**Product**
A palm-sized, hand-sensing toy drone shaped like a flying saucer. It has four rotors and no remote control.

**Who it is for**
Children from 8 years and their families, indoors. They launch it from the hand, steer it by holding a hand near it, and catch it out of the air. Toys with a remote are too hard for this group.

**What it must do**
- Rise from a hand held below and move away from a hand at any side, from 50 mm off its edge.
- Fly for 6 minutes on a charge.
- Stop its rotors when it is turned over or when one is blocked.
- Keep palms and fingers off the blades when it is caught.

**Limits**
- Size: at most 130 mm across and 55 mm high.
- Mass: 30 g.
- Catching: 10 N pressed on the middle of the top, without lasting damage.
- Power: a built-in 3.7 V rechargeable cell that cannot be reached without a tool.
- Charging: from a 5 V USB supply through a Micro-B lead, full within an hour. The plug may need 35 N to go in.
- Environment: dry rooms, still air.
- Standards: EN 71-1 and EN 62115 for Europe, ASTM F963 for the United States.

**Volume and cost**
- 200,000 a year.
- A cheap product. Cost matters in every piece.
- We sell under our own brand and have it made under contract. We pay for the tools once, so they should be simple.
- Final assembly is by hand, with screwdrivers and small presses. There is no soldering on that line.
- Bought parts should be ordinary catalogue types.

**Open**
Layout, materials, processes and suppliers are for the designer to propose.

The designer's answer:

**Thirty grams, and a hand on top**

Mass governs the rest, so I add it up first. Four small coreless motors weigh 4 x 1.8 = 7.2 g and a cell that can feed them 6 g. I estimate 17 g of mouldings, 2 g for the loaded board, and a little over 2 g of sensors, plugs and screws. That is about 34 g against 30 g. I carry 34 g through the sums.

The outside loads are 10 N on the crown from a catching hand and 35 N upward from a charging plug.

For protection I compare four ring guards with a closed cage. Rings are lighter, but a palm coming down lands on open blades. A cage covers every side, though it stands in the wash; I estimate that it takes back a quarter of the lift. I accept that and choose the cage.

It is 115 mm across and 49.3 mm high. At the permitted 130 mm, propellers 13% larger would save about 12% of the power. The larger shell would add roughly 2.5 g, and power rises with weight to the 1.5, so that costs about 11%. The gain vanishes and the toy is harder to catch, so I stay small.

**Four rotors in a 115 mm ring**

The motors stand 30.5 mm from the centre on the diagonals, so neighbouring axes are 43.1 mm apart. A 36 mm propeller leaves 7.1 mm between tips and 2.8 mm to the rim's screw bosses. A 40 mm one would leave 0.8 mm at the bosses, which is too little for a flexing toy. Two propellers of each hand, one hand to a diagonal, cancel the torques.

Each rotor must give 34 / 4 / 0.74 = 11.5 gf to hover. With a pitch of 16 mm I estimate 37,000 rpm and 0.36 mN m for that. The motor is a catalogue 6 x 15 mm brushed type giving 0.45 mN m per ampere, so a hover takes about 0.8 A of its rated 1 A. On a half-full cell I expect 45,000 rpm. Thrust is then 11.5 x (45/37)² = 17 gf, and net lift 4 x 17 x 0.74 = 50 gf, or 1.5 times the weight. That takes about 1.2 A, so a climb runs above the rating and must be short.

The winding matters. At 0.8 ohm and 21,000 rpm/V, a hover needs 37,000/21,000 + 0.8 x 0.8 = 2.4 V. A 1.6 ohm winding of the same copper would need about 3.4 V, which leaves almost nothing to climb with from a 3.7 V cell. Brushless motors would last longer, but each needs a three-phase driver, and this is a cheap toy. Gearing would only help larger propellers, for which there is no room.

Two bronze bushes in the motor carry the shaft. The arm sees about 0.2 N of thrust, which is trivial. The propeller is loaded most at its blade roots: at 49,000 rpm, the estimated top speed on a full cell, a 0.04 g blade centred at 10 mm pulls about 10 N on 1.4 mm² at the hub, or 7 MPa. I estimate that the lift's bending adds about as much. Together that is 14 MPa, under half of polypropylene's yield of about 30 MPa. The sharp corner at the hub isn't in that sum, so an endurance run at full speed has to show that it lasts. Polypropylene also bends where a brittle plastic would snap.

**A dome that springs back**

The top is a shallow ABS dome that thickens on its inside from 1.0 mm at the rim to 2.0 mm at the crown. I estimate that a crown of 1.5 mm would give way at 12.6 N, a margin of only a quarter, and above turning blades the dome should hold double the 10 N. Resistance to snapping through goes roughly with thickness squared, so 2.0 mm holds about 12.6 x (2/1.5)² = 22 N, and 10 N presses it in about 1.9 mm. Polypropylene, with some 60% of the stiffness, would hold only about 13 N. The propeller hubs lie 14 mm below the dome, so they stay clear.

The cages meet at z = 30, through the middle of the eight rim windows. Each half-window is then open at its edge, and both cages come out of plain two-plate moulds. A split above or below the windows would leave them closed and call for slides. Four screws from below join the cages, with spigots at the screws and pairs of ribs at the other four posts.

**What goes in the pod**

The charging socket, the switch and the downward infrared pair all need the floor, so the board lies low, at z = 9.5, with the cell above it. The other way up, all three would have to reach past the cell.

The 35 N from the plug acts 6 mm from the centre, almost between two of the board's screws at 6.3 mm. Those two take about 17 N each. With 1.6 mm of full thread, the shear is 17 / (π x 1.4 x 1.6) = 2.4 MPa, against some 20 MPa that ABS carries in shear.

The cell is a 220 mAh pouch of 23 x 17 x 8 mm. Foam below and ribs above hold its body, and nothing bears on its protection circuit. At 30C it gives 6.6 A. Four motors at their 1.6 A limit and the electronics draw 6.5 A, which is also the rating of the cell's plug, so there is no margin here. The larger cell below can give more, but the plug must be changed for one with a higher rating.

For the sides I consider emitters all round the rim, and choose two, on the front and rear spokes. The craft turns slowly, so that half a turn sweeps the room. That saves parts and leads, but a hand may wait for the beam. Black silicone sleeves keep stray light from the three receivers under the board, two of which look out through notches in the pod's lower edge.

**Making it and putting it together**

At 200,000 a year the cages, cover and propellers are injection moulded. Walls are mostly 1 mm with 0.6° of draft. The lower cage is one piece with pod, arms, motor cups and feet, which saves joints. The sleeves are compression moulded, the foam is die cut, and the four-layer board is a standard etched and reflowed one. Motors, cell, sensors, switch, fuses, connectors and screws are bought.

The motor leads turn up a groove in each cup, run inside the arm and drop to the board. The emitter leads lie in grooves on the spokes. All end in plugs, so the final line does no soldering.

The board is screwed down first. Then the motors are pressed into their cups, the side emitters snapped in and the leads plugged. The cell plugs in while it lies outside the pod, and is then laid on its foam. The cover goes on with four screws and traps the motors; the propellers are pressed on, and the upper cage closes everything. A propeller can be changed after four screws. To reach the cell, the propellers must come off as well.

**Against the brief**

- Size: met, 115 mm and 49.3 mm. The larger pod that the cell needs must make do with the 5.7 mm left in height.
- Mass: missed, about 34 g. I find no cheap way to shed 4 g, and the larger cell and pod, stiffer rim and added bars below bring it to about 42 g: will the buyer accept a heavier toy?
- Flight: missed. A hover takes about 8 W in the motors and an estimated 8.9 W with electronics and losses, or 2.4 A, and 0.22 Ah / 2.4 A = 5.5 minutes to a flat cell. I expect about 5. At 30 g it would reach six. At 34 g the cell must grow to 220 x 6/5 = 264 mAh. I estimate that bars, rim and pod add 2.5 g and leave 0.70 of the thrust instead of 0.74, which makes it 264 x (42/34 x 0.74/0.70)^1.5 = 394 mAh and 11 g, in a larger pod that has still to be laid out between the propellers.
- 10 N on the crown: to be tested; I estimate that the dome gives way at 22 N, just over double.
- 35 N plug: met at the board's screws; the socket's solder joints are to be tested.
- Palm off the blades: met as long as the dome holds, with about 12 mm from the dome down to the blades and 8 mm from the grille up to them.
- Fingers off the blades: missed for a fingertip slimmer than 13 mm. The lower grille's widest gaps, next to the pod, are 13 mm and the blades turn about 8 mm above them. The dome's openings near the rim are over 10 mm wide too. A finer web would cost lift that I don't have. The rim windows are level with the blades, and only 7.5 mm high, but their slender hoops can be spread. Fingers need it all the same: more bars in grille and dome, and lower rim windows between stiffer hoops, until a child's test finger reaches no blade. At 42 g a hover then takes 0.8 x 42/34 x 0.74/0.70 = 1.04 A, just above the motors' rating, and full power lifts only 4 x 17 x 0.70 / 42 = 1.1 times the weight, so these motors are too weak for it. A stronger type must be chosen, its weight carried into the sums for mass and cell, and the result proved in the hover test.
- Hand sensing at 50 mm: to be tested, the swept side beams above all. If a hand waits too long for them, the left and right sides need emitters and receivers too.
- Stop when inverted or blocked: to be tested. The board measures tilt and each motor's current, but the firmware is still to be written. A stalled motor would pass over 4 A without it, and 4² x 0.8 = 13 W heat its 0.25 g of copper by about 130 K a second. So each motor has a fast 1.5 A chip fuse under the board. It should carry the 1.6 A peak, which lasts a tenth of a second. A stall's 4 A is 2.7 times its rating, and I expect it to open within a second; a stall without the firmware has to show it.
- Charging: 220 mAh at up to 0.4 A is 33 minutes, plus the slow finish. 394 mAh would take 59, so the charger must then give 0.7 A, for 34; to be tested, also on USB supplies that give only 0.5 A.
- Cell behind screws: met.
- Dry rooms, still air: met, with open vents and no seals.
- No soldering on the final line, simple moulds: met.
- Catalogue parts: met for the basic types, but motors, side emitters and cell must be ordered with leads and plugs fitted.
- Toy standards: to be tested.
- Cost at 200,000 a year: not costed.

Thrust is the figure I trust least. It could be a fifth out either way, so a hover test comes first.

The model that follows doesn't yet have the larger cell with its pod and charger, the added bars, the stiffer rim, the stronger motors or the cell's new plug. Its release waits for these and for their trial on a sample.

design.py (build123d, millimetres) builds the pieces and their assembly, and ends with product, the parts list, where each made piece names the folder of its shop programs. Its other words: bodies: what moves as one, the first standing still; joins: how the copies of a body hold; joints: a tree, each at 0 in the pose drawn; holds_by: the pair that keeps a setting, or hand, or load; stops: copies that meet at the end of a range; cables: drawn only; order: each copy with the way it comes from, and how far; show: about six seconds of the product at work; yearly: how many are made in a year; spec: the ratings, loads, sizes and flows of such a product; drives: what moves each axis; balances: it walks, flies, swims or balances. Part 1 of 2:

FILE: design.py
"""Hand-sensing toy quadcopter in a lattice cage. Millimetres; the feet stand on z = 0."""

import functools
import math

from build123d import *


# Mouldings
WALL = 1.0
DRAFT = 0.6
SLOPE = math.tan(math.radians(DRAFT))
PLAY = 0.1

# Skin of the cage
CAGE_R = 57.5
TOP_Z = 49.3
SPLIT_Z = 30  # the two cages meet here
CORNER_R, CORNER_AT = 9, (48.4, 32.2)  # the dome runs into the rim with this radius, about this (radius, z)
SKIN = 1.0
CROWN_T = 2  # the dome thickens on its inside from the rim to the crown, so that a hand does not press it in

# Web of the dome: nodes as (radius, angle) in the eighth between a broad spoke and a diagonal
PLATE_R = 10.8
SPOKE_W = 3
BAR_W = 1.3
STAR_TIP, STAR_ROOT, STAR_NODE = (20.5, 0), (12, 45), (14, 22.5)
SPOKE_NODE, INNER_NODE, DIAGONAL_NODE = (39.2, 0), (28, 22.5), (38, 45)
OUTER_NODE, BOSS_NODE, SHIELD_NODE = (39.3, 22.5), (54.5, 45), (58, 0)
WEB_FILLET = 0.75
SHIELD_W, SHIELD_R = 8, 55
GATE_PAD_D, GATE_PAD_H, DRILL_POINT = 4.5, 1, 118  # under the centre plate

# Rim
TOP_HOOP = (33.9, 35.4)  # z from, to
LOW_HOOP = (25, 26.4)
LOW_HOOP_R = 57.3
RIM_WINDOW_W, RIM_WINDOW_FILLET = 35.5, 2
BOSS_R, BOSS_D, LOW_BOSS_D, BOSS_WEB = 53.6, 3.4, 4.5, 1.6
SPIGOT_D, SPIGOT_L = 2.5, 0.8  # locates an upper boss in the lower one
HEAD_BORE_D, HEAD_SEAT_Z = 3, 27.5  # for the screws that join the cages from below
TONGUE_W, TONGUE_R = 3.3, 55.5
TWIN_RIB_T, TWIN_RIB_R, TWIN_RIB_Z = 1.0, 54.8, 26.5

# Grille of the lower cage
GRILLE_Z = 19  # the lower cage's parting plane
RING_RS, RING_W = (30.5, 41.7), 1.15
EDGE_RING_R, EDGE_RING_W, EDGE_RING_TOP = 52.7, 1.4, 20.1  # outside radius, width, top z
CHANNEL_W, GROOVE_W, GROOVE_H = 3.2, 1.2, 1.0
GUSSET_Z = 15

# Pod, arms and motor cups
POD_R, POD_Z, POD_FILLET, POD_DRAFT = 17, 4.5, 1.3, 1
SEAM_Z = 21.5  # the cover sits on this level
ARM_W, ARM_Z = 6.3, 17
MOTOR_R = 30.5
CUP_R, CUP_Z, CUP_BORE_R = 4.2, 6, 3.25
FOOT_D, FOOT_CORE_D = 4, 2
CUP_SLIT_W, CUP_SLIT_H = 2.6, 1.6
LEAD_GROOVE_W, LEAD_GROOVE_R = 1.4, 3.7
LEAD_RAMP, LEAD_SLOT_Z = 0.9, 20.5  # the groove's bevel, and the top of the slot that holds the leads at the pod
CUP_RIB_L, CUP_CRUSH, CUP_LEDGE_W, CUP_LEDGE_R = 8.8, 0.1, 1.2, 2.3

# Pod cover
FLANGE_Z, LID_R, LID_Z, ARM_TOP_Z = 23.3, 12.7, 26.2, 23
LID_RIB_W, LID_RIB_H = 1.4, 0.3
VENTS = [(5.6, 1.1, 56), (8.1, 1.1, 58), (10.6, 1.1, 58), (14.4, 1.6, 38)]  # radius, width, angle
CAP_Z, CAP_NOTCH_W = 25, 2.2
CAP_HOLE_D = 4  # wider than the hub, which so cannot rub on the cap
ARM_SLOT_R, ARM_SLOT = 18.7, (1.0, 2.6)
HOOD_W, HOOD_R, HOOD_Z = 7.4, 19, (14.5, 22.2)
SCREW_R = 22.6
SCREW_D, SCREW_L, SCREW_PILOT, SCREW_CLEAR, SCREW_BOSS_D = 1.4, 6, 1.1, 1.6, 2.8
ARM_BOSS_Z, HEAD_PAD_D, HEAD_PAD_H = 19.4, 3.4, 0.5  # an arm's bosses meet above the leads

# Side emitters' cradles, on the front and rear spokes
CRADLE_W, CRADLE_Z, CRADLE_END_R = 6.6, 16.6, 51.2
NIB_RS, NIB_L, NIB_H = (45, 48.6), 1.6, 0.3  # the inner pair lies over the emitter's hard flange
CRADLE_LIP, CRADLE_FLARE = 0.9, 1.2

# Propellers
PROP_D, PROP_Z, ROOT_ANGLE = 36, 28, 30
PROP_PITCH = 16  # keeps the motor under its rated 1 A in a hover
BLADE = [(1, 2.2), (3, 2.7), (6, 3.9), (9, 4.8), (12, 5.2), (14.5, 5.1), (16.2, 4.4), (17.3, 3.1), (17.8, 1.9), (PROP_D / 2, 1.0)]  # radius, width from above
BLADE_EDGE, BLADE_CROWN = 0.25, 0.55  # fine edges for lift, and a middle thick enough to fill
HUB_D, HUB_Z = 3.3, (25.4, 30.7)

# Coreless motor 615
CAN_D, CAN_L, SHAFT_D, SHAFT_OUT = 6, 15, 0.8, 5
SHAFT_CHAMFER = 0.15
HUB_BORE, HUB_FLATS = 0.85, 0.75  # the propeller's bore, and the circle within its three flats
MOTOR_Z = CAP_Z - WALL  # its front face
CAN_T, TUBE_D, TUBE_L, BUSH_D, BUSH_L, BUSH_PLAY = 0.25, 2, 10.5, 1.5, 1.2, 0.04
MAGNET_D, MAGNET_L = 4.3, 9.5
COIL_D, COIL_T, COIL_L, COMMUTATOR_D = 5.25, 0.35, 10.5, 1.4
BRUSH_CAP_L, BRUSH_CAP_T = 3, 1
AMP_TORQUE, RATED_AMPS, PEAK_AMPS = 0.00045, 1, 1.6  # N m for each ampere; the controller limits the current to the peak

# Board, cell and what stands on them
BOARD_SIZE, BOARD_CORNER_R, BOARD_T, BOARD_Z = (26, 28.4), 15.4, 1, 9.5
POST_XY, BOARD_SCREW_L = 6.3, 4  # two screws flank the charging socket, and two the switch
POST_WEB_Z, BOARD_LEDGE_R = 7.8, 14.3
CELL_SIZE, CELL_Z, CELL_ROOM = (23, 17, 8), 13.9, 0.5  # the pouch without its terrace; the room is on each side
TERRACE_SIZE = (2, 12, 4)  # the cell's thin end, with its protection circuit
CELL_RIB_Y, CELL_RIB_Z, DOME_RIB_R = 6.2, 20, 4
END_STOP_Z, CHEEK_Z, CHEEK_T, CHEEK_END, CELL_LEAD_IN = 18.4, 15.8, 0.9, 9, 0.5  # the cover's cheeks round the pouch
PAD_T, PAD_CORNER = 2, 1  # drawn free: the cover squeezes the foam between cell and socket by 30%
PAD_SIZE, BOARD_PAD_SIZE, BOARD_PAD_Y = (21, 15), (9, 4.6), 6
SLEEVE_D, SLEEVE_BORE, SLEEVE_L, SLEEVE_BASE, SLEEVE_HOLE_D = 4.8, 3.6, 6.4, 0.7, 0.6  # stretched over the emitter's flange
EMITTER_AT, RECEIVER_AT, SWITCH_AT, USB_AT = (10.3, 0), (-10.3, 0), (0, -6), (0, 6)
RECEIVER_SIZE, LENS_D, LENS_H, LENS_PITCH = (3, 6.8, 2.2), 2.2, 1, 2.4  # Vishay Heimdall package
SIDE_RECEIVER_R, SIDE_WINDOW_W, SIDE_WINDOW_R = 11.3, 5.6, 15  # the receiver's back; its window in the pod's lower edge
KNOB_W, KNOB_TRAVEL = 1.5, 2
USB_OPENING = (8, 3)  # for a USB Micro-B receptacle
SENSOR_HOLE_D, LAMP_HOLE_D, FLOOR_VENT, FLOOR_VENT_AT = 5.2, 3.2, (6, 1.1), (4.2, 10.6)
LED_D, LED_FLANGE_D, LED_FLANGE_T, LED_L = 3, 3.8, 1, 5.2  # T-1 package
LEG_W, LEG_PITCH, LEG_HOLE_D, LEG_OUT = 0.5, 2.54, 0.9, 0.8
SWITCH_SIZE, SWITCH_HOLE_D, KNOB_L = (8.6, 3.6, 3.5), 0.8, 3
USB_SHELL, USB_MOUTH = (7.4, 2.35, 5), (6.9, 1.85)  # USB Micro-B
USB_TABS = [(-2.8, -1.07, 1.2), (2.8, -1.07, 1.2), (0, 1.07, 1.6)]  # x, y, length of the slot
SOCKET_SIZE, SOCKET_PITCH, PLUG_SIZE, PLUG_TOP, PLUG_KEY = (4.2, 4.5, 1.4), 1.2, (2.8, 3.9, 1.25), 1.55, (3.4, 1)  # Molex Pico-EZmate
SOCKET_X, SOCKET_Y = 5.8, 10.6
FUSE_SIZE, FUSE_AT = (1.6, 0.8, 0.45), (4.5, 2.5)  # 0603 chips, under the board
CELL_SOCKET_AT, CELL_SOCKET_SIZE, CELL_PLUG_SIZE, CELL_PLUG_OUT, CELL_PITCH = (-8, 0), (7.6, 8, 2), (5.5, 5.6, 1.4), 1, 2  # Molex Pico-Lock
WIRE_D, CELL_WIRE_D = 0.5, 0.9  # AWG 30 and 24

FLOOR_Z = POD_Z + WALL
BOARD_TOP = BOARD_Z + BOARD_T
CEILING_Z = FLANGE_Z - WALL
CELL_TOP = CELL_Z + CELL_SIZE[2]
SIDE_SLEEVE_R = CRADLE_END_R - CRADLE_LIP - PLAY - SLEEVE_L  # the closed end of a side emitter's sleeve
ON_FLOOR = (Align.CENTER, Align.CENTER, Align.MIN)
FROM_AXIS = (Align.MIN, Align.CENTER, Align.MIN)


def polar(radius, angle):
    return Vector(radius, 0).rotate(Axis.Z, angle)


def turned(points, fillets=()):
    """A solid of revolution about z from (radius, z) corners; fillets: (corner's number, radius)."""
    with BuildPart() as part:
        with BuildSketch(Plane.XZ) as section:
            Polygon(*points, align=None)
            for corner, radius in fillets:
                fillet(section.vertices().sort_by_distance(Vector(points[corner]))[0], radius)
        revolve(axis=Axis.Z)
    return part.part


def ring(outer_d, inner_d, bottom, top):
    return turned([(inner_d / 2, bottom), (outer_d / 2, bottom), (outer_d / 2, top), (inner_d / 2, top)])


def radial(points, start, end, fillets=()):
    """A bar along x from start to end, whose section has these (y, z) corners and their mirror images."""
    corners = [*points, *((-y, z) for y, z in reversed(points))]
    with BuildPart() as part:
        with BuildSketch(Plane.YZ.offset(start)) as section:
            Polygon(*corners, align=None)
            for corner, radius in fillets:
                for spot in (corners[corner], corners[-1 - corner]):
                    fillet(section.vertices().sort_by_distance(Vector(spot))[0], radius)
        extrude(amount=end - start, dir=(1, 0, 0))
    return part.part


def drafted(half, z, widest=GRILLE_Z, draft=DRAFT):
    """The corner at height z of a wall that stands half off its middle at its widest level."""
    return half - math.tan(math.radians(draft)) * abs(z - widest), z


# ---------------------------------------------------------------- upper cage


@functools.cache
def dome(inset=0, crown_inset=0):
    """All that lies under the dome's skin, or under a skin that lies inset inside it at the rim and crown_inset at the crown."""
    top, corner, knee = TOP_Z - crown_inset, CORNER_R - inset, Vector(CORNER_AT)
    radius = (knee.X**2 + (top - knee.Y) ** 2 - corner**2) / (2 * (top - knee.Y - corner))
    centre, crown, edge = Vector(0, top - radius), (0, top), knee + Vector(corner, 0)
    blend = centre + (knee - centre).normalized() * radius
    with BuildPart() as part:
        with BuildSketch(Plane.XZ):
            with BuildLine():
                RadiusArc(crown, blend, radius)
                RadiusArc(blend, edge, corner)
                Polyline(edge, (CAGE_R - inset, SPLIT_Z), (0, SPLIT_Z), crown)
            make_face()
        revolve(axis=Axis.Z)
    return part.part.rotate(Axis.Z, 10)


def web_openings():
    """The openings of one quarter of the web, seen from above: drawn small, then grown to round their corners."""
    beyond, more = CAGE_R + 4, 2 * WEB_FILLET
    bars = [(STAR_TIP, STAR_ROOT), (STAR_NODE, (beyond, 22.5)), ((0, 45), (beyond, 45)), (SPOKE_NODE, INNER_NODE),
            (INNER_NODE, DIAGONAL_NODE), (SHIELD_NODE, OUTER_NODE), (OUTER_NODE, BOSS_NODE)]
    with BuildSketch() as eighth:
        for start, end in bars:
            a, b = polar(*start), polar(*end)
            with Locations((a + b) / 2):
                Rectangle((b - a).length, BAR_W + more, rotation=math.degrees(math.atan2(b.Y - a.Y, b.X - a.X)))
        Rectangle(beyond, SPOKE_W + more, align=(Align.MIN, Align.CENTER))
        with Locations((SHIELD_R - WEB_FILLET, 0)):
            Rectangle(beyond - SHIELD_R, SHIELD_W + more, align=(Align.MIN, Align.CENTER))
    with BuildSketch() as small:
        Circle(CAGE_R + 1)
        Rectangle(beyond, beyond, align=Align.MIN, mode=Mode.INTERSECT)
        Circle(PLATE_R + WEB_FILLET, mode=Mode.SUBTRACT)
        add([eighth.sketch, eighth.sketch.mirror(Plane.XZ).rotate(Axis.Z, 90)], mode=Mode.SUBTRACT)
        with Locations(polar(BOSS_R, 45)):
            Circle(BOSS_D / 2 + 0.15 + WEB_FILLET, mode=Mode.SUBTRACT)
    with BuildSketch() as openings:
        for face in small.faces():
            add(Face(face.outer_wire().offset_2d(WEB_FILLET)))
    return openings.sketch


@functools.cache
def rim_window():
    """One of the eight windows between the hoops; half of it lies in each cage."""
    with BuildPart() as part:
        with BuildSketch(Plane.YZ.offset(BOSS_R - 4)):
            with Locations((0, (LOW_HOOP[1] + TOP_HOOP[0]) / 2)):
                RectangleRounded(RIM_WINDOW_W, TOP_HOOP[0] - LOW_HOOP[1], RIM_WINDOW_FILLET)
        extrude(amount=10)
    return part.part


def rim_boss(diameter, height):
    """A boss with its web to the post, from the split up (or down, if height is negative)."""
    root, more = SPLIT_Z + height, SLOPE * abs(height)
    with BuildPart() as part:
        with Locations((BOSS_R, 0)):
            add(turned([(0, SPLIT_Z), (diameter / 2, SPLIT_Z), (diameter / 2 + more, root), (0, root)]))
        add(radial([(BOSS_WEB / 2, SPLIT_Z), (BOSS_WEB / 2 + more, root)], BOSS_R, CAGE_R + 1))
    return part.part


def screw_pilot(mouth, end):
    """The pilot hole of a tapping screw that comes from below, with its lead-in."""
    r = SCREW_PILOT / 2
    return turned([(0, mouth), (r + 0.25, mouth), (r, mouth + 0.3), drafted(r, end, mouth + 0.3), (0, end)])


def twin_ribs():
    """Two ribs inside an upper post, which reach down on both sides of the lower post's tongue."""
    depth = LOW_HOOP_R - SKIN - PLAY - TWIN_RIB_R
    spots = [(TWIN_RIB_R, side * (TONGUE_W / 2 + 1.5 * PLAY + TWIN_RIB_T / 2)) for side in (1, -1)]
    with BuildPart() as part:
        with BuildSketch(Plane.XY.offset(SPLIT_Z)):
            with Locations(*spots):
                Rectangle(CAGE_R - TWIN_RIB_R, TWIN_RIB_T, align=(Align.MIN, Align.CENTER))
        extrude(amount=10, taper=-DRAFT)
        add(dome(SKIN / 2, CROWN_T / 2), mode=Mode.INTERSECT)
        with BuildSketch(Plane.XY.offset(SPLIT_Z)):
            with Locations(*spots):
                Rectangle(depth, TWIN_RIB_T, align=(Align.MIN, Align.CENTER))
        extrude(amount=SPLIT_Z - TWIN_RIB_Z, dir=(0, 0, -1), taper=DRAFT)
        chamfer(part.edges().group_by(Axis.Z)[0], 0.3)
    return part.part


def gate_pad():
    """The sprue stands on this pad, and leaves a drill's dimple in it."""
    root, face = TOP_Z - CROWN_T, TOP_Z - CROWN_T - GATE_PAD_H
    dimple = GATE_PAD_H * math.tan(math.radians(DRILL_POINT / 2))
    return turned([(0, root), (dimple, face), (GATE_PAD_D / 2, face), (GATE_PAD_D / 2 + GATE_PAD_H, root + 0.1), (0, root + 0.1)])


def make_upper_cage():
    with BuildPart() as room:
        add(dome(SKIN, CROWN_T))
        with PolarLocations(0, 4, 45):
            add(rim_boss(BOSS_D, 14), mode=Mode.SUBTRACT)
    with BuildPart() as cage:
        add(dome())
        add(room.part, mode=Mode.SUBTRACT)
        with BuildSketch(Plane.XY.offset(TOP_HOOP[1])):
            with PolarLocations(0, 4):
                add(web_openings())
        extrude(amount=TOP_Z - SPLIT_Z, mode=Mode.SUBTRACT)
        with PolarLocations(0, 8, 22.5):
            add(rim_window(), mode=Mode.SUBTRACT)
        with PolarLocations(0, 4):
            add(twin_ribs())
        add(gate_pad())
        with PolarLocations(BOSS_R, 4, 45):
            add(turned([(0, SPLIT_Z - SPIGOT_L), drafted(SPIGOT_D / 2, SPLIT_Z - SPIGOT_L, SPLIT_Z), (SPIGOT_D / 2, SPLIT_Z), (0, SPLIT_Z)]))
            add(screw_pilot(SPLIT_Z - SPIGOT_L, HEAD_SEAT_Z + SCREW_L + 0.8), mode=Mode.SUBTRACT)
    return cage.part


# ---------------------------------------------------------------- lower cage

BOWL = [(EDGE_RING_R, EDGE_RING_TOP), (LOW_HOOP_R, LOW_HOOP[0]), (CAGE_R, SPLIT_Z)]  # the rim's outer skin
EDGE_RING_INSIDE = EDGE_RING_R - EDGE_RING_W


def strap(width, inside):
    """A slanted strap along x from the edge ring up to the hoop; inside: the corners of its inner face, from the top."""
    top = SPLIT_Z - 0.4
    with BuildPart() as part:
        add(turned([(EDGE_RING_INSIDE, EDGE_RING_TOP), *BOWL[:2], *inside]).rotate(Axis.Z, 180))
        add(radial([(width / 2 + SLOPE * (top - GRILLE_Z), GRILLE_Z), (width / 2, top), (width / 2 - 0.3, SPLIT_Z)], RING_RS[1], CAGE_R), mode=Mode.INTERSECT)
    return part.part


def bowl_rim():
    """Edge ring, eight slanted straps, lower hoop and posts, with their bosses and tongues."""
    hoop_in, hoop_z, root = LOW_HOOP_R - SKIN, LOW_HOOP[0], GRILLE_Z + SKIN / 2
    with BuildPart() as boss:
        add(rim_boss(LOW_BOSS_D, GRILLE_Z - SPLIT_Z))
        add(turned([(0, root), (EDGE_RING_R - SKIN / 4, root), *((r - SKIN / 4, z + SKIN / 2) for r, z in BOWL), (0, SPLIT_Z + SKIN / 2)]).rotate(Axis.Z, 180), mode=Mode.INTERSECT)
    with BuildPart() as rim:
        add(turned([(hoop_in, hoop_z), *BOWL[1:], (CAGE_R - SKIN, SPLIT_Z)]).rotate(Axis.Z, 10))
        with PolarLocations(0, 8, 22.5):
            add(rim_window(), mode=Mode.SUBTRACT)
        add(ring(2 * EDGE_RING_R, 2 * EDGE_RING_INSIDE, GRILLE_Z, EDGE_RING_TOP).rotate(Axis.Z, 10))
        with PolarLocations(0, 4):  # these straps go on as tongues between the upper cage's twin ribs
            add(strap(TONGUE_W, [(CAGE_R - SKIN / 2, SPLIT_Z), (TONGUE_R + 0.3, SPLIT_Z), (TONGUE_R, hoop_z - 0.4)]))
        with PolarLocations(0, 4, 45):
            add(strap(LOW_BOSS_D + 0.3, [(hoop_in + 0.1, hoop_z + SKIN / 2)]))
            add(boss.part)
    return rim.part


def channel(start, end=EDGE_RING_R - 0.1):
    """A spoke of the grille along x, with its groove on top."""
    with BuildPart() as part:
        top = GRILLE_Z + GROOVE_H
        add(radial([(CHANNEL_W / 2, GRILLE_Z - SKIN), (CHANNEL_W / 2, top)], start, end, [(0, 0.6)]))
        add(radial([(GROOVE_W / 2, GRILLE_Z), (GROOVE_W / 2, top)], start, min(end, CRADLE_END_R)), mode=Mode.SUBTRACT)
    return part.part


def motor_arm():
    """The outside of one arm along x: beam, pad for the screw's head, motor cup, foot, gusset and the spoke beyond."""
    beam = [drafted(ARM_W / 2, z) for z in (ARM_Z, GRILLE_Z, SEAM_Z)]
    cup = [drafted(CUP_R, z) for z in (CUP_Z, GRILLE_Z, SEAM_Z)]
    foot = [(0, 0), drafted(FOOT_D / 2, 0, CUP_Z), (FOOT_D / 2, CUP_Z)]
    with BuildPart() as part:
        add(radial(beam, POD_R - 1, MOTOR_R, [(0, 0.8)]))
        with Locations((SCREW_R, 0)):
            add(turned([(0, ARM_Z - HEAD_PAD_H), (HEAD_PAD_D / 2 - 0.1, ARM_Z - HEAD_PAD_H), (HEAD_PAD_D / 2, ARM_Z), (0, ARM_Z)]))
        with Locations((MOTOR_R, 0)):
            add(turned([*foot, *cup, (0, SEAM_Z)], [(1, 1.6), (3, 1.5)]))
        with BuildSketch(Plane.XY.offset(ARM_Z + 0.5)):  # wall round the leads' groove
            with Locations((MOTOR_R, 0)):
                RectangleRounded(LEAD_GROOVE_R + WALL, LEAD_GROOVE_W + 2 * WALL, WALL, align=(Align.MAX, Align.CENTER))
        extrude(amount=ARM_Z + 0.5 - CUP_Z - CUP_SLIT_H, dir=(0, 0, -1), taper=DRAFT)
        with BuildSketch(Plane.XZ):
            Polygon((MOTOR_R + CUP_BORE_R, GUSSET_Z), (RING_RS[1], GRILLE_Z - SKIN), (RING_RS[1], GRILLE_Z - SKIN / 2), (MOTOR_R + CUP_BORE_R, GRILLE_Z - SKIN / 2), align=None)
        extrude(amount=0.7, both=True)
        add(channel(MOTOR_R + CUP_BORE_R, BOSS_R - HEAD_BORE_D / 2 - 0.2))
    return part.part


@functools.cache
def arm_hollow():
    """The inside of one arm: the leads' slot, their channel round the screw's boss, their groove down the cup, and the motor's bore with four ledges and crush ribs."""
    floor, seat, bed, groove = CUP_Z + WALL, MOTOR_Z - CAN_L, ARM_Z + WALL, MOTOR_R - LEAD_GROOVE_R
    slot = [(WIRE_D, bed), (WIRE_D + 0.02, LEAD_SLOT_Z - 0.7), (WIRE_D + 0.7, LEAD_SLOT_Z), (WIRE_D + 0.72, SEAM_Z)]
    with BuildPart() as rib:
        with BuildSketch(Plane.XY.offset(seat)):
            with Locations((CAN_D / 2 - CUP_CRUSH + 1, 0)):
                RegularPolygon(1, 4)
        extrude(amount=CUP_RIB_L, taper=DRAFT)
        with BuildSketch(Plane.XY.offset(floor)):
            with Locations((CUP_LEDGE_R, 0)):
                Rectangle(CUP_R - CUP_LEDGE_R, CUP_LEDGE_W, align=(Align.MIN, Align.CENTER))
        extrude(amount=seat - floor, taper=2 * DRAFT)
    with BuildPart() as bore:
        core = [(0, WALL), drafted(FOOT_CORE_D / 2, WALL, floor), (FOOT_CORE_D / 2, floor)]
        add(turned([*core, drafted(CUP_BORE_R, floor, SEAM_Z), (CUP_BORE_R, SEAM_Z), (0, SEAM_Z)], [(1, 0.6), (3, 0.5)]))
        with PolarLocations(0, 4, 45):
            add(rib.part, mode=Mode.SUBTRACT)
        with BuildSketch(Plane.XY.offset(SEAM_Z)):
            Rectangle(LEAD_GROOVE_R + 0.1, LEAD_GROOVE_W + 0.1, align=(Align.MAX, Align.CENTER))
        extrude(amount=SEAM_Z - floor, dir=(0, 0, -1), taper=DRAFT)
    with BuildPart() as part:
        add(radial([drafted(ARM_W / 2 - WALL, z, SEAM_Z) for z in (bed, SEAM_Z)], POD_R, MOTOR_R - CAN_D / 2 + 1))
        with BuildSketch(Plane.XZ):
            Polygon((POD_R, bed), (POD_R + 0.05, bed), (POD_R, SEAM_Z), align=None)
        extrude(amount=ARM_W / 2, both=True, mode=Mode.SUBTRACT)
        add(radial(slot, POD_R - 2, POD_R + 0.5))
        with Locations((SCREW_R, 0)):
            add(turned([(0, bed), (SCREW_BOSS_D / 2, bed), drafted(SCREW_BOSS_D / 2, ARM_BOSS_Z, bed), (0, ARM_BOSS_Z)]), mode=Mode.SUBTRACT)
        with BuildSketch(Plane.XZ):
            Polygon((groove - LEAD_RAMP, bed), (groove + 0.2, bed), (groove + 0.2, bed - LEAD_RAMP - 0.2), align=None)
        extrude(amount=LEAD_GROOVE_W / 2 - 0.05, both=True)
        with Locations((MOTOR_R, 0)):
            add(bore.part)
    return part.part


@functools.cache
def pod_hollow():
    """The inside of the pod, less the board's four screw posts and their webs to the ledges under its corners, with the notches for the emitters' leads."""
    inner, r, pilot, centre = POD_R - WALL, SCREW_BOSS_D / 2, SCREW_PILOT / 2, POST_XY * math.sqrt(2)
    with BuildPart() as post:
        with BuildSketch(Plane.XZ):
            Polygon((centre + 1, FLOOR_Z), (POD_R, FLOOR_Z), (POD_R, BOARD_Z), (BOARD_LEDGE_R, BOARD_Z), (BOARD_LEDGE_R - 0.5, POST_WEB_Z), (centre + 1, POST_WEB_Z), align=None)
        extrude(amount=WALL, both=True)
        add(radial([drafted(WALL / 2, z, FLOOR_Z) for z in (FLOOR_Z, BOARD_Z)], centre, POD_R), mode=Mode.INTERSECT)
        with Locations((centre, 0)):
            add(turned([drafted(pilot, FLOOR_Z, BOARD_Z - 0.3), (r + 0.05, FLOOR_Z), (r, BOARD_Z), (pilot + 0.25, BOARD_Z), (pilot, BOARD_Z - 0.3)]))
    with BuildPart() as part:
        add(turned([(0, FLOOR_Z), drafted(inner, FLOOR_Z, SEAM_Z, POD_DRAFT), (inner, SEAM_Z), (0, SEAM_Z)], [(1, POD_FILLET - WALL)]))
        with PolarLocations(0, 4, 45):
            add(post.part, mode=Mode.SUBTRACT)
        with Locations((0, 0, GRILLE_Z)):
            Box(GROOVE_W, 2 * POD_R + 1, SEAM_Z - GRILLE_Z, align=ON_FLOOR)
    return part.part


def cradle(radius, start, end):
    """A round-bottomed trough along x for a side emitter: its outside, or with the sleeve's radius its inside."""
    top, bottom, lean = GRILLE_Z + GROOVE_H, CRADLE_Z - CRADLE_W, 0.06
    with BuildPart() as part:
        with BuildSketch(Plane.YZ.offset(start)):
            with BuildLine():
                ThreePointArc((-radius, CRADLE_Z), (0, CRADLE_Z - radius), (radius, CRADLE_Z))
                Polyline((radius, CRADLE_Z), (radius + lean, top), (-radius - lean, top), (-radius, CRADLE_Z))
            make_face()
        extrude(amount=end - start, dir=(1, 0, 0))
        with BuildSketch(Plane.XZ):
            Polygon((start + 3 * lean, bottom), (end - 3 * lean, bottom), (end, top), (start, top), align=None)
        extrude(amount=CRADLE_W, both=True, mode=Mode.INTERSECT)
    return part.part


def emitter_spoke():
    """The outside of the front or rear spoke along x: a channel for the leads, whose walls flare into a cradle."""
    half, start, top = CRADLE_W / 2, RING_RS[1] - RING_W / 2 - 0.1, GRILLE_Z + GROOVE_H
    root, wide = start - CRADLE_FLARE, CHANNEL_W / 2 + CRADLE_FLARE
    with BuildPart() as part:
        add(channel(POD_R - WALL / 2, start + 0.3))
        with BuildSketch(Plane.XY.offset(GRILLE_Z - SKIN)):
            Polygon((root, GROOVE_W / 2 + 0.3), (root, -GROOVE_W / 2 - 0.3), (start + 0.3, -wide), (start + 0.3, wide), align=None)
        extrude(amount=SKIN + GROOVE_H)
        add(cradle(half, start, CRADLE_END_R))
        add(radial([(half, GRILLE_Z), (half, top)], CRADLE_END_R - 1, EDGE_RING_R - 0.4))
        add(radial([(GROOVE_W / 2, GRILLE_Z), (GROOVE_W / 2, top)], root - 1, start + 2 * RING_W), mode=Mode.SUBTRACT)
    return part.part


NIB_Z = CRADLE_Z + math.sqrt(SLEEVE_D * NIB_H - NIB_H**2)  # where the nibs touch the sleeve


@functools.cache
def cradle_hollow():
    """The inside of a cradle, less the four nibs that the sleeve snaps under, the lip that stops its mouth and the rib that stops its base."""
    nib = [(SLEEVE_D / 2 - NIB_H, NIB_Z), (SLEEVE_D / 2 - NIB_H, NIB_Z + 0.5), (SLEEVE_D / 2, NIB_Z + 1.3), (SLEEVE_D / 2 + 0.5, NIB_Z + 1.3), (SLEEVE_D / 2 + 0.5, NIB_Z)]
    floor = CRADLE_Z - SLEEVE_D / 2 - 0.1
    with BuildPart() as part:
        add(cradle(SLEEVE_D / 2, RING_RS[1] + RING_W / 2, CRADLE_END_R - CRADLE_LIP))
        add(cradle(SLEEVE_BORE / 2, NIB_RS[1], CRADLE_END_R))
        for middle in NIB_RS:
            with BuildSketch(Plane.YZ.offset(middle)):
                Polygon(*nib, align=None)
                mirror(about=Plane.YZ)
            extrude(amount=NIB_L / 2, both=True, mode=Mode.SUBTRACT)
        with BuildSketch(Plane.XY.offset(floor)):
            with Locations((SIDE_SLEEVE_R - PLAY, 0)):
                Rectangle(SIDE_SLEEVE_R - RING_RS[1], WALL, align=(Align.MAX, Align.CENTER))
        extrude(amount=CRADLE_Z + LEG_W - floor, taper=DRAFT, mode=Mode.SUBTRACT)
    return part.part


def nib_windows():
    """The two windows in a cradle's floor through which the mould forms the nibs."""
    with BuildPart() as part:
        with BuildSketch(Plane.XY.offset(NIB_Z)):
            with Locations(*((middle, 0) for middle in NIB_RS)):
                Rectangle(NIB_L, SLEEVE_D)
        extrude(amount=SLEEVE_D + WALL, dir=(0, 0, -1), taper=-DRAFT)
    return part.part


def side_window():
    """The notch in the pod's lower edge through which a side receiver looks out along x, under its emitter's cradle."""
    return radial([(SIDE_WINDOW_W / 2 + 0.1, POD_Z), (SIDE_WINDOW_W / 2, BOARD_Z)], SIDE_WINDOW_R, POD_R + 1, [(1, 0.6)])


def head_bore():
    """The counterbore and hole for a screw that comes up through a lower boss."""
    r, bottom = HEAD_BORE_D / 2, GRILLE_Z - SKIN
    return turned([(0, bottom), (r + SLOPE * (HEAD_SEAT_Z - bottom), bottom), (r, HEAD_SEAT_Z), (SCREW_CLEAR / 2, HEAD_SEAT_Z), (SCREW_CLEAR / 2, SPLIT_Z - SPIGOT_L), (0, SPLIT_Z - SPIGOT_L)])


def spigot_seat():
    r, floor = SPIGOT_D / 2 + PLAY, SPLIT_Z - SPIGOT_L
    return turned([(0, floor), (r, floor), (r, SPLIT_Z - 0.3), (r + 0.3, SPLIT_Z), (0, SPLIT_Z)])


def cup_slits():
    """Three slits round the bottom of a cup."""
    with BuildPart() as part:
        with BuildSketch(Plane.XY.offset(CUP_Z - 0.5)):
            with PolarLocations(CUP_R - 0.4, 3, 90, 270):
                Rectangle(2.2, CUP_SLIT_W)
        extrude(amount=CUP_SLIT_H + 0.5)
    return part.part


def make_lower_cage():
    with BuildPart() as cage:
        add(bowl_rim())
        with BuildSketch(Plane.XY.offset(GRILLE_Z - SKIN)):
            for radius in reversed(RING_RS):
                Circle(radius + RING_W / 2)
                Circle(radius - RING_W / 2, mode=Mode.SUBTRACT)
        extrude(amount=SKIN)
        add(turned([(0, POD_Z), *(drafted(POD_R, z, draft=POD_DRAFT) for z in (POD_Z, GRILLE_Z, SEAM_Z)), (0, SEAM_Z)], [(1, POD_FILLET)]))
        with PolarLocations(0, 2):
            add(channel(POD_R - WALL / 2))
        with PolarLocations(0, 4, 45):
            add(motor_arm())
        with PolarLocations(0, 2, 90):
            add(emitter_spoke())
            add(cradle_hollow(), mode=Mode.SUBTRACT)
            add(nib_windows(), mode=Mode.SUBTRACT)
            add(side_window(), mode=Mode.SUBTRACT)
        add(pod_hollow(), mode=Mode.SUBTRACT)
        with PolarLocations(0, 4, 45):
            add(arm_hollow(), mode=Mode.SUBTRACT)
        with PolarLocations(MOTOR_R, 4, 45):
            add(cup_slits(), mode=Mode.SUBTRACT)
        with Locations((0, 0, ARM_Z - HEAD_PAD_H)), PolarLocations(SCREW_R, 4, 45):
            Cylinder(SCREW_CLEAR / 2, SEAM_Z - ARM_Z, align=ON_FLOOR, mode=Mode.SUBTRACT)
        with PolarLocations(BOSS_R, 4, 45):
            add(spigot_seat(), mode=Mode.SUBTRACT)
            add(head_bore(), mode=Mode.SUBTRACT)
        with BuildSketch(Plane.XY.offset(POD_Z)):  # openings in the pod's floor
            with Locations(EMITTER_AT, RECEIVER_AT):
                Circle(SENSOR_HOLE_D / 2)
            with Locations(SWITCH_AT):
                RectangleRounded(KNOB_W + KNOB_TRAVEL + 0.8, KNOB_W + 0.8, 0.4)
            with Locations(USB_AT):
                RectangleRounded(*USB_OPENING, 0.6)
            Circle(LAMP_HOLE_D / 2)
            with GridLocations(2 * FLOOR_VENT_AT[0], 2 * FLOOR_VENT_AT[1], 2, 2):
                SlotOverall(*FLOOR_VENT)
        extrude(amount=WALL, mode=Mode.SUBTRACT)
    return cage.part


# ---------------------------------------------------------------- pod cover


def lid_dome(lift):
    """The cover's dome as a solid that stands on the seam, raised or lowered by lift."""
    radius = (LID_R**2 + (LID_Z - FLANGE_Z) ** 2) / (2 * (LID_Z - FLANGE_Z))
    with BuildPart() as part:
        with BuildSketch(Plane.XZ):
            with BuildLine():
                RadiusArc((0, LID_Z + lift), (LID_R, FLANGE_Z + lift), radius)
                Polyline((LID_R, FLANGE_Z + lift), (LID_R, SEAM_Z), (0, SEAM_Z), (0, LID_Z + lift))
            make_face()
        revolve(axis=Axis.Z)
    return part.part.rotate(Axis.Z, 33)


@functools.cache
def cover_hollow():
    """The room under the lid, its arms and their caps."""
    with BuildPart() as part:
        add(turned([(0, SEAM_Z), (POD_R - WALL, SEAM_Z), (POD_R - WALL, CEILING_Z), (0, CEILING_Z)]))
        add(lid_dome(-WALL))
        with PolarLocations(0, 4, 45):
            add(radial([(ARM_W / 2 - WALL, SEAM_Z), (ARM_W / 2 - WALL, ARM_TOP_Z - WALL)], POD_R - 2, MOTOR_R))
        with PolarLocations(MOTOR_R, 4, 45):
            add(turned([(0, SEAM_Z), (CAN_D / 2 + 0.35, SEAM_Z), (CAN_D / 2 + 1.5 * PLAY, SEAM_Z + 0.4), (CAN_D / 2 + PLAY, MOTOR_Z), (0, MOTOR_Z)]))
    return part.part


def vent(radius, width, angle):
    with BuildSketch() as slot:
        Circle(radius + width / 2)
        Circle(radius - width / 2, mode=Mode.SUBTRACT)
        Polygon((0, 0), polar(2 * radius, -angle / 2), polar(2 * radius, angle / 2), align=None, mode=Mode.INTERSECT)
        fillet(slot.vertices().filter_by(lambda v: abs(v.Y) > 0.1), 0.35)
    return slot.sketch


def hood():
    """A roof on two cheeks over the notch where a side emitter's leads enter the pod."""
    with BuildPart() as part:
        add(radial([(HOOD_W / 2, SEAM_Z), (HOOD_W / 2, HOOD_Z[1])], POD_R - WALL, HOOD_R))
        with BuildSketch(Plane.XY.offset(SEAM_Z)):
            with Locations(((POD_R + PLAY + HOOD_R) / 2, 0)):
                Rectangle(HOOD_R - POD_R - PLAY, HOOD_W)
        extrude(amount=SEAM_Z - HOOD_Z[0], dir=(0, 0, -1), taper=DRAFT)
        gap = HOOD_W / 2 - WALL - 0.1
        add(radial([(gap + 0.06, HOOD_Z[0]), (gap, GRILLE_Z + GROOVE_H + 0.4)], POD_R, HOOD_R), mode=Mode.SUBTRACT)
    return part.part


def cell_stop(face, start, end, bottom):
    """Two flat cheeks across x for the pouch, from y = start to end and mirrored, with a lead-in. A rib behind each leads the cover into the pod."""
    rim, top = math.sqrt((POD_R - WALL - PLAY) ** 2 - (CELL_RIB_Y + WALL / 2) ** 2), CEILING_Z + WALL / 2
    with BuildPart() as part:
        with BuildSketch(Plane.XY.offset(top)):
            with Locations((face, start)):
                Rectangle(CHEEK_T, end - start, align=Align.MIN)
            with Locations((face, CELL_RIB_Y)):
                Rectangle(POD_R - face, WALL, align=(Align.MIN, Align.CENTER))
            mirror(about=Plane.XZ)
        extrude(amount=top - bottom, dir=(0, 0, -1), taper=DRAFT)
        with BuildSketch(Plane.XZ):
            Polygon((face - 1, top), (face - 1, bottom + 2 * (1 + CELL_LEAD_IN)), (face + CELL_LEAD_IN, bottom), (face + 1.2 * WALL, bottom),
                    (rim, CELL_RIB_Z + 0.5), (rim, SEAM_Z), (rim + 0.8, SEAM_Z), (rim + 0.8, top), align=None)
        extrude(amount=POD_R, both=True, mode=Mode.INTERSECT)
    return part.part


def dome_rib():
    """A rib under the dome that bears on the cell's body, so that its protection circuit carries no load."""
    with BuildPart() as part:
        add(radial([(WALL / 2 - 0.05, CELL_TOP), (WALL / 2, LID_Z)], DOME_RIB_R, LID_R - 0.5, [(0, 0.2)]))
        add(lid_dome(-WALL / 2), mode=Mode.INTERSECT)
    return part.part


def make_pod_cover():
    with BuildPart() as ribs:
        add(lid_dome(LID_RIB_H))
        with BuildSketch(Plane.XY.offset(SEAM_Z)):
            with PolarLocations(0, 2, 45, 180):
                Rectangle(2 * POD_R, LID_RIB_W)
        extrude(amount=10, mode=Mode.INTERSECT)
    with BuildPart() as cover:
        add(turned([(0, SEAM_Z), (POD_R, SEAM_Z), drafted(POD_R, FLANGE_Z, SEAM_Z), (0, FLANGE_Z)], [(2, 0.9)]))
        add(lid_dome(0))
        add(ribs.part)
        with PolarLocations(0, 4, 45):
            add(radial([(ARM_W / 2, SEAM_Z), drafted(ARM_W / 2, ARM_TOP_Z, SEAM_Z)], POD_R - 2, MOTOR_R, [(1, 0.7)]))
        with PolarLocations(MOTOR_R, 4, 45):
            add(turned([(0, SEAM_Z), (CUP_R, SEAM_Z), drafted(CUP_R, CAP_Z, SEAM_Z), (0, CAP_Z)], [(2, 0.8)]))
        with PolarLocations(0, 2, 90):
            add(hood())
        add(cover_hollow(), mode=Mode.SUBTRACT)
        with PolarLocations(0, 2):  # these stop the pouch's ends, above its terrace
            add(cell_stop(CELL_SIZE[0] / 2 + CELL_ROOM, 0, CELL_RIB_Y + WALL / 2, END_STOP_Z))
        with PolarLocations(0, 2, 90):
            add(cell_stop(CELL_SIZE[1] / 2 + CELL_ROOM, CELL_RIB_Y - WALL / 2, CHEEK_END, CHEEK_Z))
        with PolarLocations(0, 4, 45):
            add(dome_rib())
        with PolarLocations(SCREW_R, 4, 45):
            add(turned([(0, ARM_BOSS_Z), (SCREW_BOSS_D / 2 - 0.05, ARM_BOSS_Z), (SCREW_BOSS_D / 2, CEILING_Z), (0, CEILING_Z)]))
            add(screw_pilot(ARM_BOSS_Z, FLANGE_Z), mode=Mode.SUBTRACT)
        with BuildSketch(Plane.XY.offset(ARM_TOP_Z - WALL)):
            with PolarLocations(0, 4):
                for size in VENTS:
                    add(vent(*size))
            with PolarLocations(ARM_SLOT_R, 4, 45):
                RectangleRounded(*ARM_SLOT, 0.35)
        extrude(amount=5, mode=Mode.SUBTRACT)
        with BuildSketch(Plane.XY.offset(MOTOR_Z - 0.4)):
            with PolarLocations(MOTOR_R, 4, 45):
                Circle(CAP_HOLE_D / 2)
            with PolarLocations(MOTOR_R + CUP_R - 0.5, 4, 45):
                Rectangle(2, CAP_NOTCH_W)
        extrude(amount=2, mode=Mode.SUBTRACT)
    return cover.part


# ---------------------------------------------------------------- propellers


def blade_slope(radius):
    """How far a blade's chord rises for each millimetre across it."""
    return min(PROP_PITCH / (2 * math.pi * radius), math.tan(math.radians(ROOT_ANGLE)))


def propeller(hand):
    """Two blades along x on a bullet hub. hand: 1 lifts when it turns anticlockwise seen from above, -1 clockwise."""
    with BuildPart() as blade:
        for radius, width in BLADE:
            rise = hand * blade_slope(radius) * width / 2
            crown = BLADE_CROWN if radius < PROP_D / 4 else min(BLADE_CROWN, width / 7)  # full at the root, thinner at the tip
            left, right, edge = Vector(-width / 2, PROP_Z - rise), Vector(width / 2, PROP_Z + rise), Vector(0, BLADE_EDGE / 2)
            with BuildSketch(Plane.YZ.offset(radius)):
                with BuildLine():
                    ThreePointArc(left + edge, Vector(0, PROP_Z + crown) + edge, right + edge)
                    Polyline(right + edge, right - edge, left - edge, left + edge)
                make_face()
        loft()
    r, (bottom, top) = HUB_D / 2, HUB_Z
    with BuildPart() as prop:
        add(turned([(0, bottom), (r - 0.25, bottom), (r, PROP_Z - 1.2), (r, top), (0, top)], [(3, r - 0.45)]).rotate(Axis.Z, 90))
        with PolarLocations(0, 2):
            add(blade.part)
        add(hub_bore(), mode=Mode.SUBTRACT)
    return prop.part


def hub_bore():
    """Three flats grip the motor's 0.8 shaft; its end stops on a shoulder, which keeps the hub off the motor."""
    r, (bottom, top) = HUB_BORE / 2, HUB_Z
    vent_r, shoulder = SHAFT_D / 2 - SHAFT_CHAMFER, MOTOR_Z + SHAFT_OUT
    with BuildPart() as part:
        add(turned([(0, bottom), (r, bottom), (r, shoulder - (r - vent_r)), (vent_r, shoulder), (vent_r, top), (0, top)]))
        with BuildSketch(Plane.XY.offset(bottom)):
            RegularPolygon(HUB_FLATS / 2, 3, major_radius=False)
        extrude(amount=top - bottom, mode=Mode.INTERSECT)
        add(turned([(0, bottom), (r + 0.25, bottom), (r - 0.1, bottom + 0.35), (0, bottom + 0.35)]))
    return part.part


def make_propeller_ccw():
    return propeller(1)


def make_propeller_cw():
    return propeller(-1)


# ---------------------------------------------------------------- motor: origin in the middle of its front face


def make_motor_can():
    """Drawn steel can, with the tube that carries magnet and bushes."""
    r, bore = CAN_D / 2, BUSH_D / 2
    return turned([(bore, 0), (r, 0), (r, -CAN_L), (r - CAN_T, -CAN_L), (r - CAN_T, -CAN_T), (TUBE_D / 2, -CAN_T), (TUBE_D / 2, -TUBE_L), (bore, -TUBE_L)], [(1, 0.4)])


def make_motor_magnet():
    return ring(MAGNET_D, TUBE_D, -TUBE_L, MAGNET_L - TUBE_L)


def make_motor_bush():
    return ring(BUSH_D, SHAFT_D + BUSH_PLAY, -BUSH_L, 0)


def make_motor_shaft():
    r, end = SHAFT_D / 2, BRUSH_CAP_T + PLAY - CAN_L
    return turned([(0, end), (r, end), (r, SHAFT_OUT - SHAFT_CHAMFER), (r - SHAFT_CHAMFER, SHAFT_OUT), (0, SHAFT_OUT)])


def make_motor_winding():
    """Self-supporting coil, on a disc with the commutator."""
    r, disc = COIL_D / 2, -TUBE_L - PLAY
    top, under, end = disc - 0.9 + COIL_L, disc - 0.9, BRUSH_CAP_T + 0.5 - CAN_L
    return turned([(SHAFT_D / 2, disc), (r - COIL_T, disc), (r - COIL_T, top), (r, top), (r, under), (COMMUTATOR_D / 2, under), (COMMUTATOR_D / 2, end), (SHAFT_D / 2, end)])


def make_motor_brush_cap():
    """Closes the can; its two brushes lie against the commutator."""
    with BuildPart() as cap:
        with Locations((0, 0, -CAN_L)):
            Cylinder(CAN_D / 2 - CAN_T, BRUSH_CAP_L, align=ON_FLOOR)
        with Locations((0, 0, BRUSH_CAP_T - CAN_L)):
            Cylinder(CAN_D / 2 - 3 * CAN_T, BRUSH_CAP_L, align=ON_FLOOR, mode=Mode.SUBTRACT)
        with Locations((0, 0, BRUSH_CAP_L - 1 - CAN_L)), PolarLocations(COMMUTATOR_D / 2 + 0.09, 2), Locations((0, 0.9)):
            Box(0.14, 2.8, 0.6, align=ON_FLOOR)
    return cap.part


# ---------------------------------------------------------------- electrics

# The six small sockets, as (x, y, turn): four for the motors in the rotors' order, then the rear and the front emitter's
SOCKETS = [(SOCKET_X, SOCKET_Y, -90), (-SOCKET_X, SOCKET_Y, 90), (-SOCKET_X, -SOCKET_Y, 90), (SOCKET_X, -SOCKET_Y, -90), (0, SOCKET_Y, 0), (0, -SOCKET_Y, 180)]


def board_outline():
    with BuildSketch() as outline:
        Rectangle(*BOARD_SIZE)
        Circle(BOARD_CORNER_R, mode=Mode.INTERSECT)
    return outline.sketch


def make_control_board():
    with BuildPart() as board:
        with BuildSketch():
            add(board_outline())
            with GridLocations(2 * POST_XY, 2 * POST_XY, 2, 2):
                Circle(SCREW_CLEAR / 2, mode=Mode.SUBTRACT)
            with Locations(EMITTER_AT), GridLocations(0, LEG_PITCH, 1, 2):
                Circle(LEG_HOLE_D / 2, mode=Mode.SUBTRACT)
            with Locations(SWITCH_AT), GridLocations(LEG_PITCH, 0, 3, 1):
                Circle(SWITCH_HOLE_D / 2, mode=Mode.SUBTRACT)
            for x, y, length in USB_TABS:
                with Locations(USB_AT), Locations((x, y)):
                    SlotOverall(length, 0.5, mode=Mode.SUBTRACT)
        extrude(amount=BOARD_T)
    return board.part


def make_cell():
    """Pouch cell lying along x; its leads leave the sides of the terrace."""
    with BuildPart() as cell:
        Box(*CELL_SIZE, align=ON_FLOOR)
        fillet(cell.edges().filter_by(Axis.X), 1)
        with Locations((CELL_SIZE[0] / 2, 0, 0)):
            Box(*TERRACE_SIZE, align=FROM_AXIS)
    return cell.part


def foam_pad(size):
    with BuildPart() as pad:
        with BuildSketch():
            RectangleRounded(*size, PAD_CORNER)
        extrude(amount=PAD_T)
    return pad.part


def make_cell_pad():
    """It covers the pouch's flat underside, and lies on the cell's socket and the two board pads."""
    return foam_pad(PAD_SIZE)


def make_board_pad():
    return foam_pad(BOARD_PAD_SIZE)


def make_light_sleeve():
    """A black cup that covers an emitter's sides, flange and back, so that light leaves by its mouth only."""
    r, bore = SLEEVE_D / 2, SLEEVE_BORE / 2
    with BuildPart() as sleeve:
        add(turned([(0, 0), (r, 0), (r, SLEEVE_L), (bore + 0.3, SLEEVE_L), (bore, SLEEVE_L - 0.3), (bore, SLEEVE_BASE), (0, SLEEVE_BASE)]))
        with GridLocations(0, LEG_PITCH, 1, 2):
            Cylinder(SLEEVE_HOLE_D / 2, SLEEVE_BASE, align=ON_FLOOR, mode=Mode.SUBTRACT)
    return sleeve.part


def emitter(leg):
    """A T-1 lamp that shines along z, its flange on z = 0."""
    r = LED_D / 2
    with BuildPart() as lamp:
        add(turned([(0, 0), (LED_FLANGE_D / 2, 0), (LED_FLANGE_D / 2, LED_FLANGE_T), (r, LED_FLANGE_T), (r, LED_L), (0, LED_L)], [(4, r - 0.1)]))
        with Locations((0, 0, -leg)), GridLocations(0, LEG_PITCH, 1, 2):
            Box(LEG_W, LEG_W, leg, align=ON_FLOOR)
    return lamp.part


def make_down_emitter():
    return emitter(SLEEVE_BASE + BOARD_T + LEG_OUT)


def make_side_emitter():
    return emitter(SLEEVE_BASE + LEG_OUT)


def make_receiver():
    """It looks along z through two lenses, and is soldered on its back or on its side."""
    with BuildPart() as part:
        Box(*RECEIVER_SIZE, align=ON_FLOOR)
        with Locations((0, 0, RECEIVER_SIZE[2] + LENS_H - LENS_D / 2)), GridLocations(0, LENS_PITCH, 1, 2):
            Sphere(LENS_D / 2, arc_size1=0, align=ON_FLOOR)
    return part.part


def make_fuse():
    with BuildPart() as fuse:
        Box(*FUSE_SIZE, align=ON_FLOOR)
    return fuse.part


def make_switch_body():
    with BuildPart() as body:
        Box(*SWITCH_SIZE, align=ON_FLOOR)
        with Locations((0, 0, 1)):
            Box(2 * KNOB_W + KNOB_TRAVEL + 0.2, SWITCH_SIZE[1] - 1, SWITCH_SIZE[2] - 1.4, align=ON_FLOOR, mode=Mode.SUBTRACT)
            Box(KNOB_W + KNOB_TRAVEL, KNOB_W + PLAY, SWITCH_SIZE[2], align=ON_FLOOR, mode=Mode.SUBTRACT)
        with Locations((0, 0, -BOARD_T - LEG_OUT)), GridLocations(LEG_PITCH, 0, 3, 1):
            Box(LEG_W, LEG_W, BOARD_T + LEG_OUT, align=ON_FLOOR)
    return body.part


def make_switch_slider():
    with BuildPart() as slider:
        with Locations((0, 0, 1 + PLAY / 2)):
            Box(2 * KNOB_W, SWITCH_SIZE[1] - 1 - PLAY, SWITCH_SIZE[2] - 1.4 - PLAY, align=ON_FLOOR)
            Box(KNOB_W, KNOB_W, SWITCH_SIZE[2] + KNOB_L - 1, align=ON_FLOOR)
    return slider.part


def make_charging_socket():
    """Upright USB Micro-B receptacle: shell, mouth and tongue."""
    with BuildPart() as socket:
        for (width, height), start, mode in ((USB_SHELL[:2], 0, Mode.ADD), (USB_MOUTH, USB_SHELL[2] - 3.5, Mode.SUBTRACT)):
            with BuildSketch(Plane.XY.offset(start)) as section:
                Rectangle(width, height)
                chamfer(section.vertices().group_by(Axis.Y)[-1], 0.75)
            extrude(amount=USB_SHELL[2] - start, mode=mode)
        with Locations((0, -0.35)):
            Box(5, 0.6, USB_SHELL[2] - 0.8, align=ON_FLOOR)
        for x, y, length in USB_TABS:
            with Locations((-x, y, -BOARD_T)):
                Box(length - 0.4, 0.2, BOARD_T, align=ON_FLOOR)
    return socket.part

def plug_section(play):
    """A small plug seen from above; its leads leave toward +y, and two ears key it."""
    back = SOCKET_SIZE[1] / 2
    with BuildSketch() as section:
        with Locations((0, back - PLUG_SIZE[1] / 2)):
            Rectangle(PLUG_SIZE[0] + play, PLUG_SIZE[1] + play)
        with Locations((0, back - PLUG_KEY[1] - 0.3)):
            Rectangle(PLUG_KEY[0] + play, PLUG_KEY[1] + play)
    return section.sketch


def make_lead_socket():
    with BuildPart() as socket:
        Box(*SOCKET_SIZE, align=ON_FLOOR)
        with BuildSketch(Plane.XY.offset(PLUG_TOP - PLUG_SIZE[2])):
            add(plug_section(PLAY / 2))
        extrude(amount=PLUG_SIZE[2], mode=Mode.SUBTRACT)
    return socket.part


def make_lead_plug():
    """It is pressed into its socket from above."""
    with BuildPart() as plug:
        with BuildSketch(Plane.XY.offset(PLUG_TOP - PLUG_SIZE[2])):
            add(plug_section(0))
        extrude(amount=PLUG_SIZE[2])
        chamfer(plug.edges().group_by(Axis.Z)[0], 0.2)
    return plug.part


def cell_plug(play):
    """The cell's plug as it lies in its socket, which opens toward +x; one edge is bevelled to key it."""
    length, width, height = CELL_PLUG_SIZE
    with BuildPart() as plug:
        with Locations((CELL_SOCKET_SIZE[0] / 2 + CELL_PLUG_OUT - length / 2, 0, CELL_SOCKET_SIZE[2] / 2)):
            Box(length, width + play, height + play)
        chamfer(plug.edges().filter_by(Axis.X).group_by(Axis.Z)[0].sort_by(Axis.Y)[0], 0.5)
    return plug.part


def make_cell_socket():
    with BuildPart() as socket:
        Box(*CELL_SOCKET_SIZE, align=ON_FLOOR)
        add(cell_plug(PLAY / 2), mode=Mode.SUBTRACT)
    return socket.part


def make_cell_plug():
    return cell_plug(0)


def tapping_screw(length):
    """Pan-head screw for plastics."""
    r = SCREW_D / 2
    with BuildPart() as screw:
        add(turned([(0, -length), (0.15, -length), (r, 1.1 - length), (r, 0), (1.35, 0), (1.35, 1.15), (0, 1.15)], [(5, 0.5)]))
        with Locations((0, 0, 0.5)), PolarLocations(0, 2, 0, 180):
            Box(1.5, 0.35, 1, align=ON_FLOOR, mode=Mode.SUBTRACT)
    return screw.part


def make_screw():
    return tapping_screw(SCREW_L)


def make_board_screw():
    return tapping_screw(BOARD_SCREW_L)


# ---------------------------------------------------------------- places

ROTORS = {"rear right": (45, 1), "rear left": (135, -1), "front left": (225, 1), "front right": (315, -1)}  # angle, hand

if __name__ == "__main__":
    arms = [Location((0, 0, 0), angle) for angle, _ in ROTORS.values()]
    motors = [arm * Pos(MOTOR_R, 0, MOTOR_Z) for arm in arms]
    hubs = [arm * Location((MOTOR_R, 0, 0), 90) for arm in arms]
    cradles = [Rot(0, 0, angle) * Pos(SIDE_SLEEVE_R, 0, CRADLE_Z) * Rot(0, 90, 0) for angle in (90, 270)]
    lookouts = [Rot(0, 0, angle) * Pos(SIDE_RECEIVER_R, 0, BOARD_Z - RECEIVER_SIZE[0] / 2) * Rot(0, 90, 0) for angle in (90, 270)]
    sockets = [Location((x, y, BOARD_TOP), turn) for x, y, turn in SOCKETS]

    def under_board(at):
        return Pos(*at, BOARD_Z) * Rot(0, 180, 0)

    ccw, cw, screw, sleeve, side_emitter = make_propeller_ccw(), make_propeller_cw(), make_screw(), make_light_sleeve(), make_side_emitter()
    can, magnet, bush, brush_cap = make_motor_can(), make_motor_magnet(), make_motor_bush(), make_motor_brush_cap()
    shaft, winding, socket, plug, board_screw = make_motor_shaft(), make_motor_winding(), make_lead_socket(), make_lead_plug(), make_board_screw()
    receiver, fuse, pad = make_receiver(), make_fuse(), make_board_pad()
    assembly = Compound(children=[
        Location() * make_lower_cage(),  # Lower cage-1
        Location() * make_upper_cage(),  # Upper cage-1
        Location() * make_pod_cover(),  # Pod cover-1
        *[place * ccw for place in hubs[0::2]],  # Propeller CCW
        *[place * cw for place in hubs[1::2]],  # Propeller CW
        *[place * can for place in motors[0::2]],  # Motor can
        *[place * magnet for place in motors[0::2]],  # Motor magnet
        *[place * Pos(0, 0, z) * bush for z in (0, BUSH_L - TUBE_L) for place in motors[0::2]],  # Motor bush
        *[place * brush_cap for place in motors[0::2]],  # Motor brush cap
        *[place * shaft for place in motors[0::2]],  # Motor shaft
        *[place * winding for place in motors[0::2]],  # Motor winding
        *[place * can for place in motors[1::2]],  # Motor can CW
        *[place * magnet for place in motors[1::2]],  # Motor magnet CW
        *[place * Pos(0, 0, z) * bush for z in (0, BUSH_L - TUBE_L) for place in motors[1::2]],  # Motor bush CW
        *[place * brush_cap for place in motors[1::2]],  # Motor brush cap CW
        *[place * shaft for place in motors[1::2]],  # Motor shaft CW
        *[place * winding for place in motors[1::2]],  # Motor winding CW
        *[arm * Pos(r, 0, z) * Rot(0, 180, 0) * screw for r, z in ((SCREW_R, ARM_Z - HEAD_PAD_H), (BOSS_R, HEAD_SEAT_Z)) for arm in arms],  # Screw
        Pos(0, 0, BOARD_Z) * make_control_board(),  # Control board-1
        *[Pos(x, y, BOARD_TOP) * board_screw for x in (POST_XY, -POST_XY) for y in (POST_XY, -POST_XY)],  # Board screw
        under_board(SWITCH_AT) * make_switch_body(),  # Switch body-1
        Pos(-KNOB_TRAVEL / 2, 0, 0) * under_board(SWITCH_AT) * make_switch_slider(),  # Switch slider-1
        under_board(USB_AT) * make_charging_socket(),  # Charging socket-1
        *[place * receiver for place in (*lookouts, under_board(RECEIVER_AT))],  # Infrared receiver
        *[under_board((x, y)) * fuse for x in (FUSE_AT[0], -FUSE_AT[0]) for y in (FUSE_AT[1], -FUSE_AT[1])],  # Fuse
        under_board(EMITTER_AT) * Pos(0, 0, SLEEVE_BASE) * make_down_emitter(),  # Down emitter-1
        *[place * Pos(0, 0, SLEEVE_BASE) * side_emitter for place in cradles],  # Side emitter
        *[place * sleeve for place in (*cradles, under_board(EMITTER_AT))],  # Light sleeve
        *[place * socket for place in sockets],  # Lead socket
        *[place * plug for place in sockets],  # Lead plug
        Pos(*CELL_SOCKET_AT, BOARD_TOP) * make_cell_socket(),  # Cell socket-1
        Pos(*CELL_SOCKET_AT, BOARD_TOP) * make_cell_plug(),  # Cell plug-1
        *[Pos(0, y, BOARD_TOP) * pad for y in (BOARD_PAD_Y, -BOARD_PAD_Y)],  # Board pad
        Pos(0, 0, CELL_Z - PAD_T) * make_cell_pad(),  # Cell pad-1
        Pos(0, 0, CELL_Z) * make_cell(),  # Cell-1
    ])

# ---------------------------------------------------------------- leads

UP, DOWN = [0, 0, 1], [0, 0, -1]
BEND_R = 1.6
PLUG_Z = BOARD_TOP + PLUG_TOP - PLUG_SIZE[2] / 2  # where the leads leave the small plugs


def lead(way, colour, d=WIRE_D, sx=1, sy=1):
    """A wire along (point, direction) pairs, mirrored by sx and sy."""
    def flip(v):
        x, y, z = v
        return [round(x * sx, 3), round(y * sy, 3), round(z, 3)]
    return {"d": d, "finish": f"{colour} plastic", "through": [["frame", flip(at), flip(Vector(*to).normalized())] for at, to in way]}
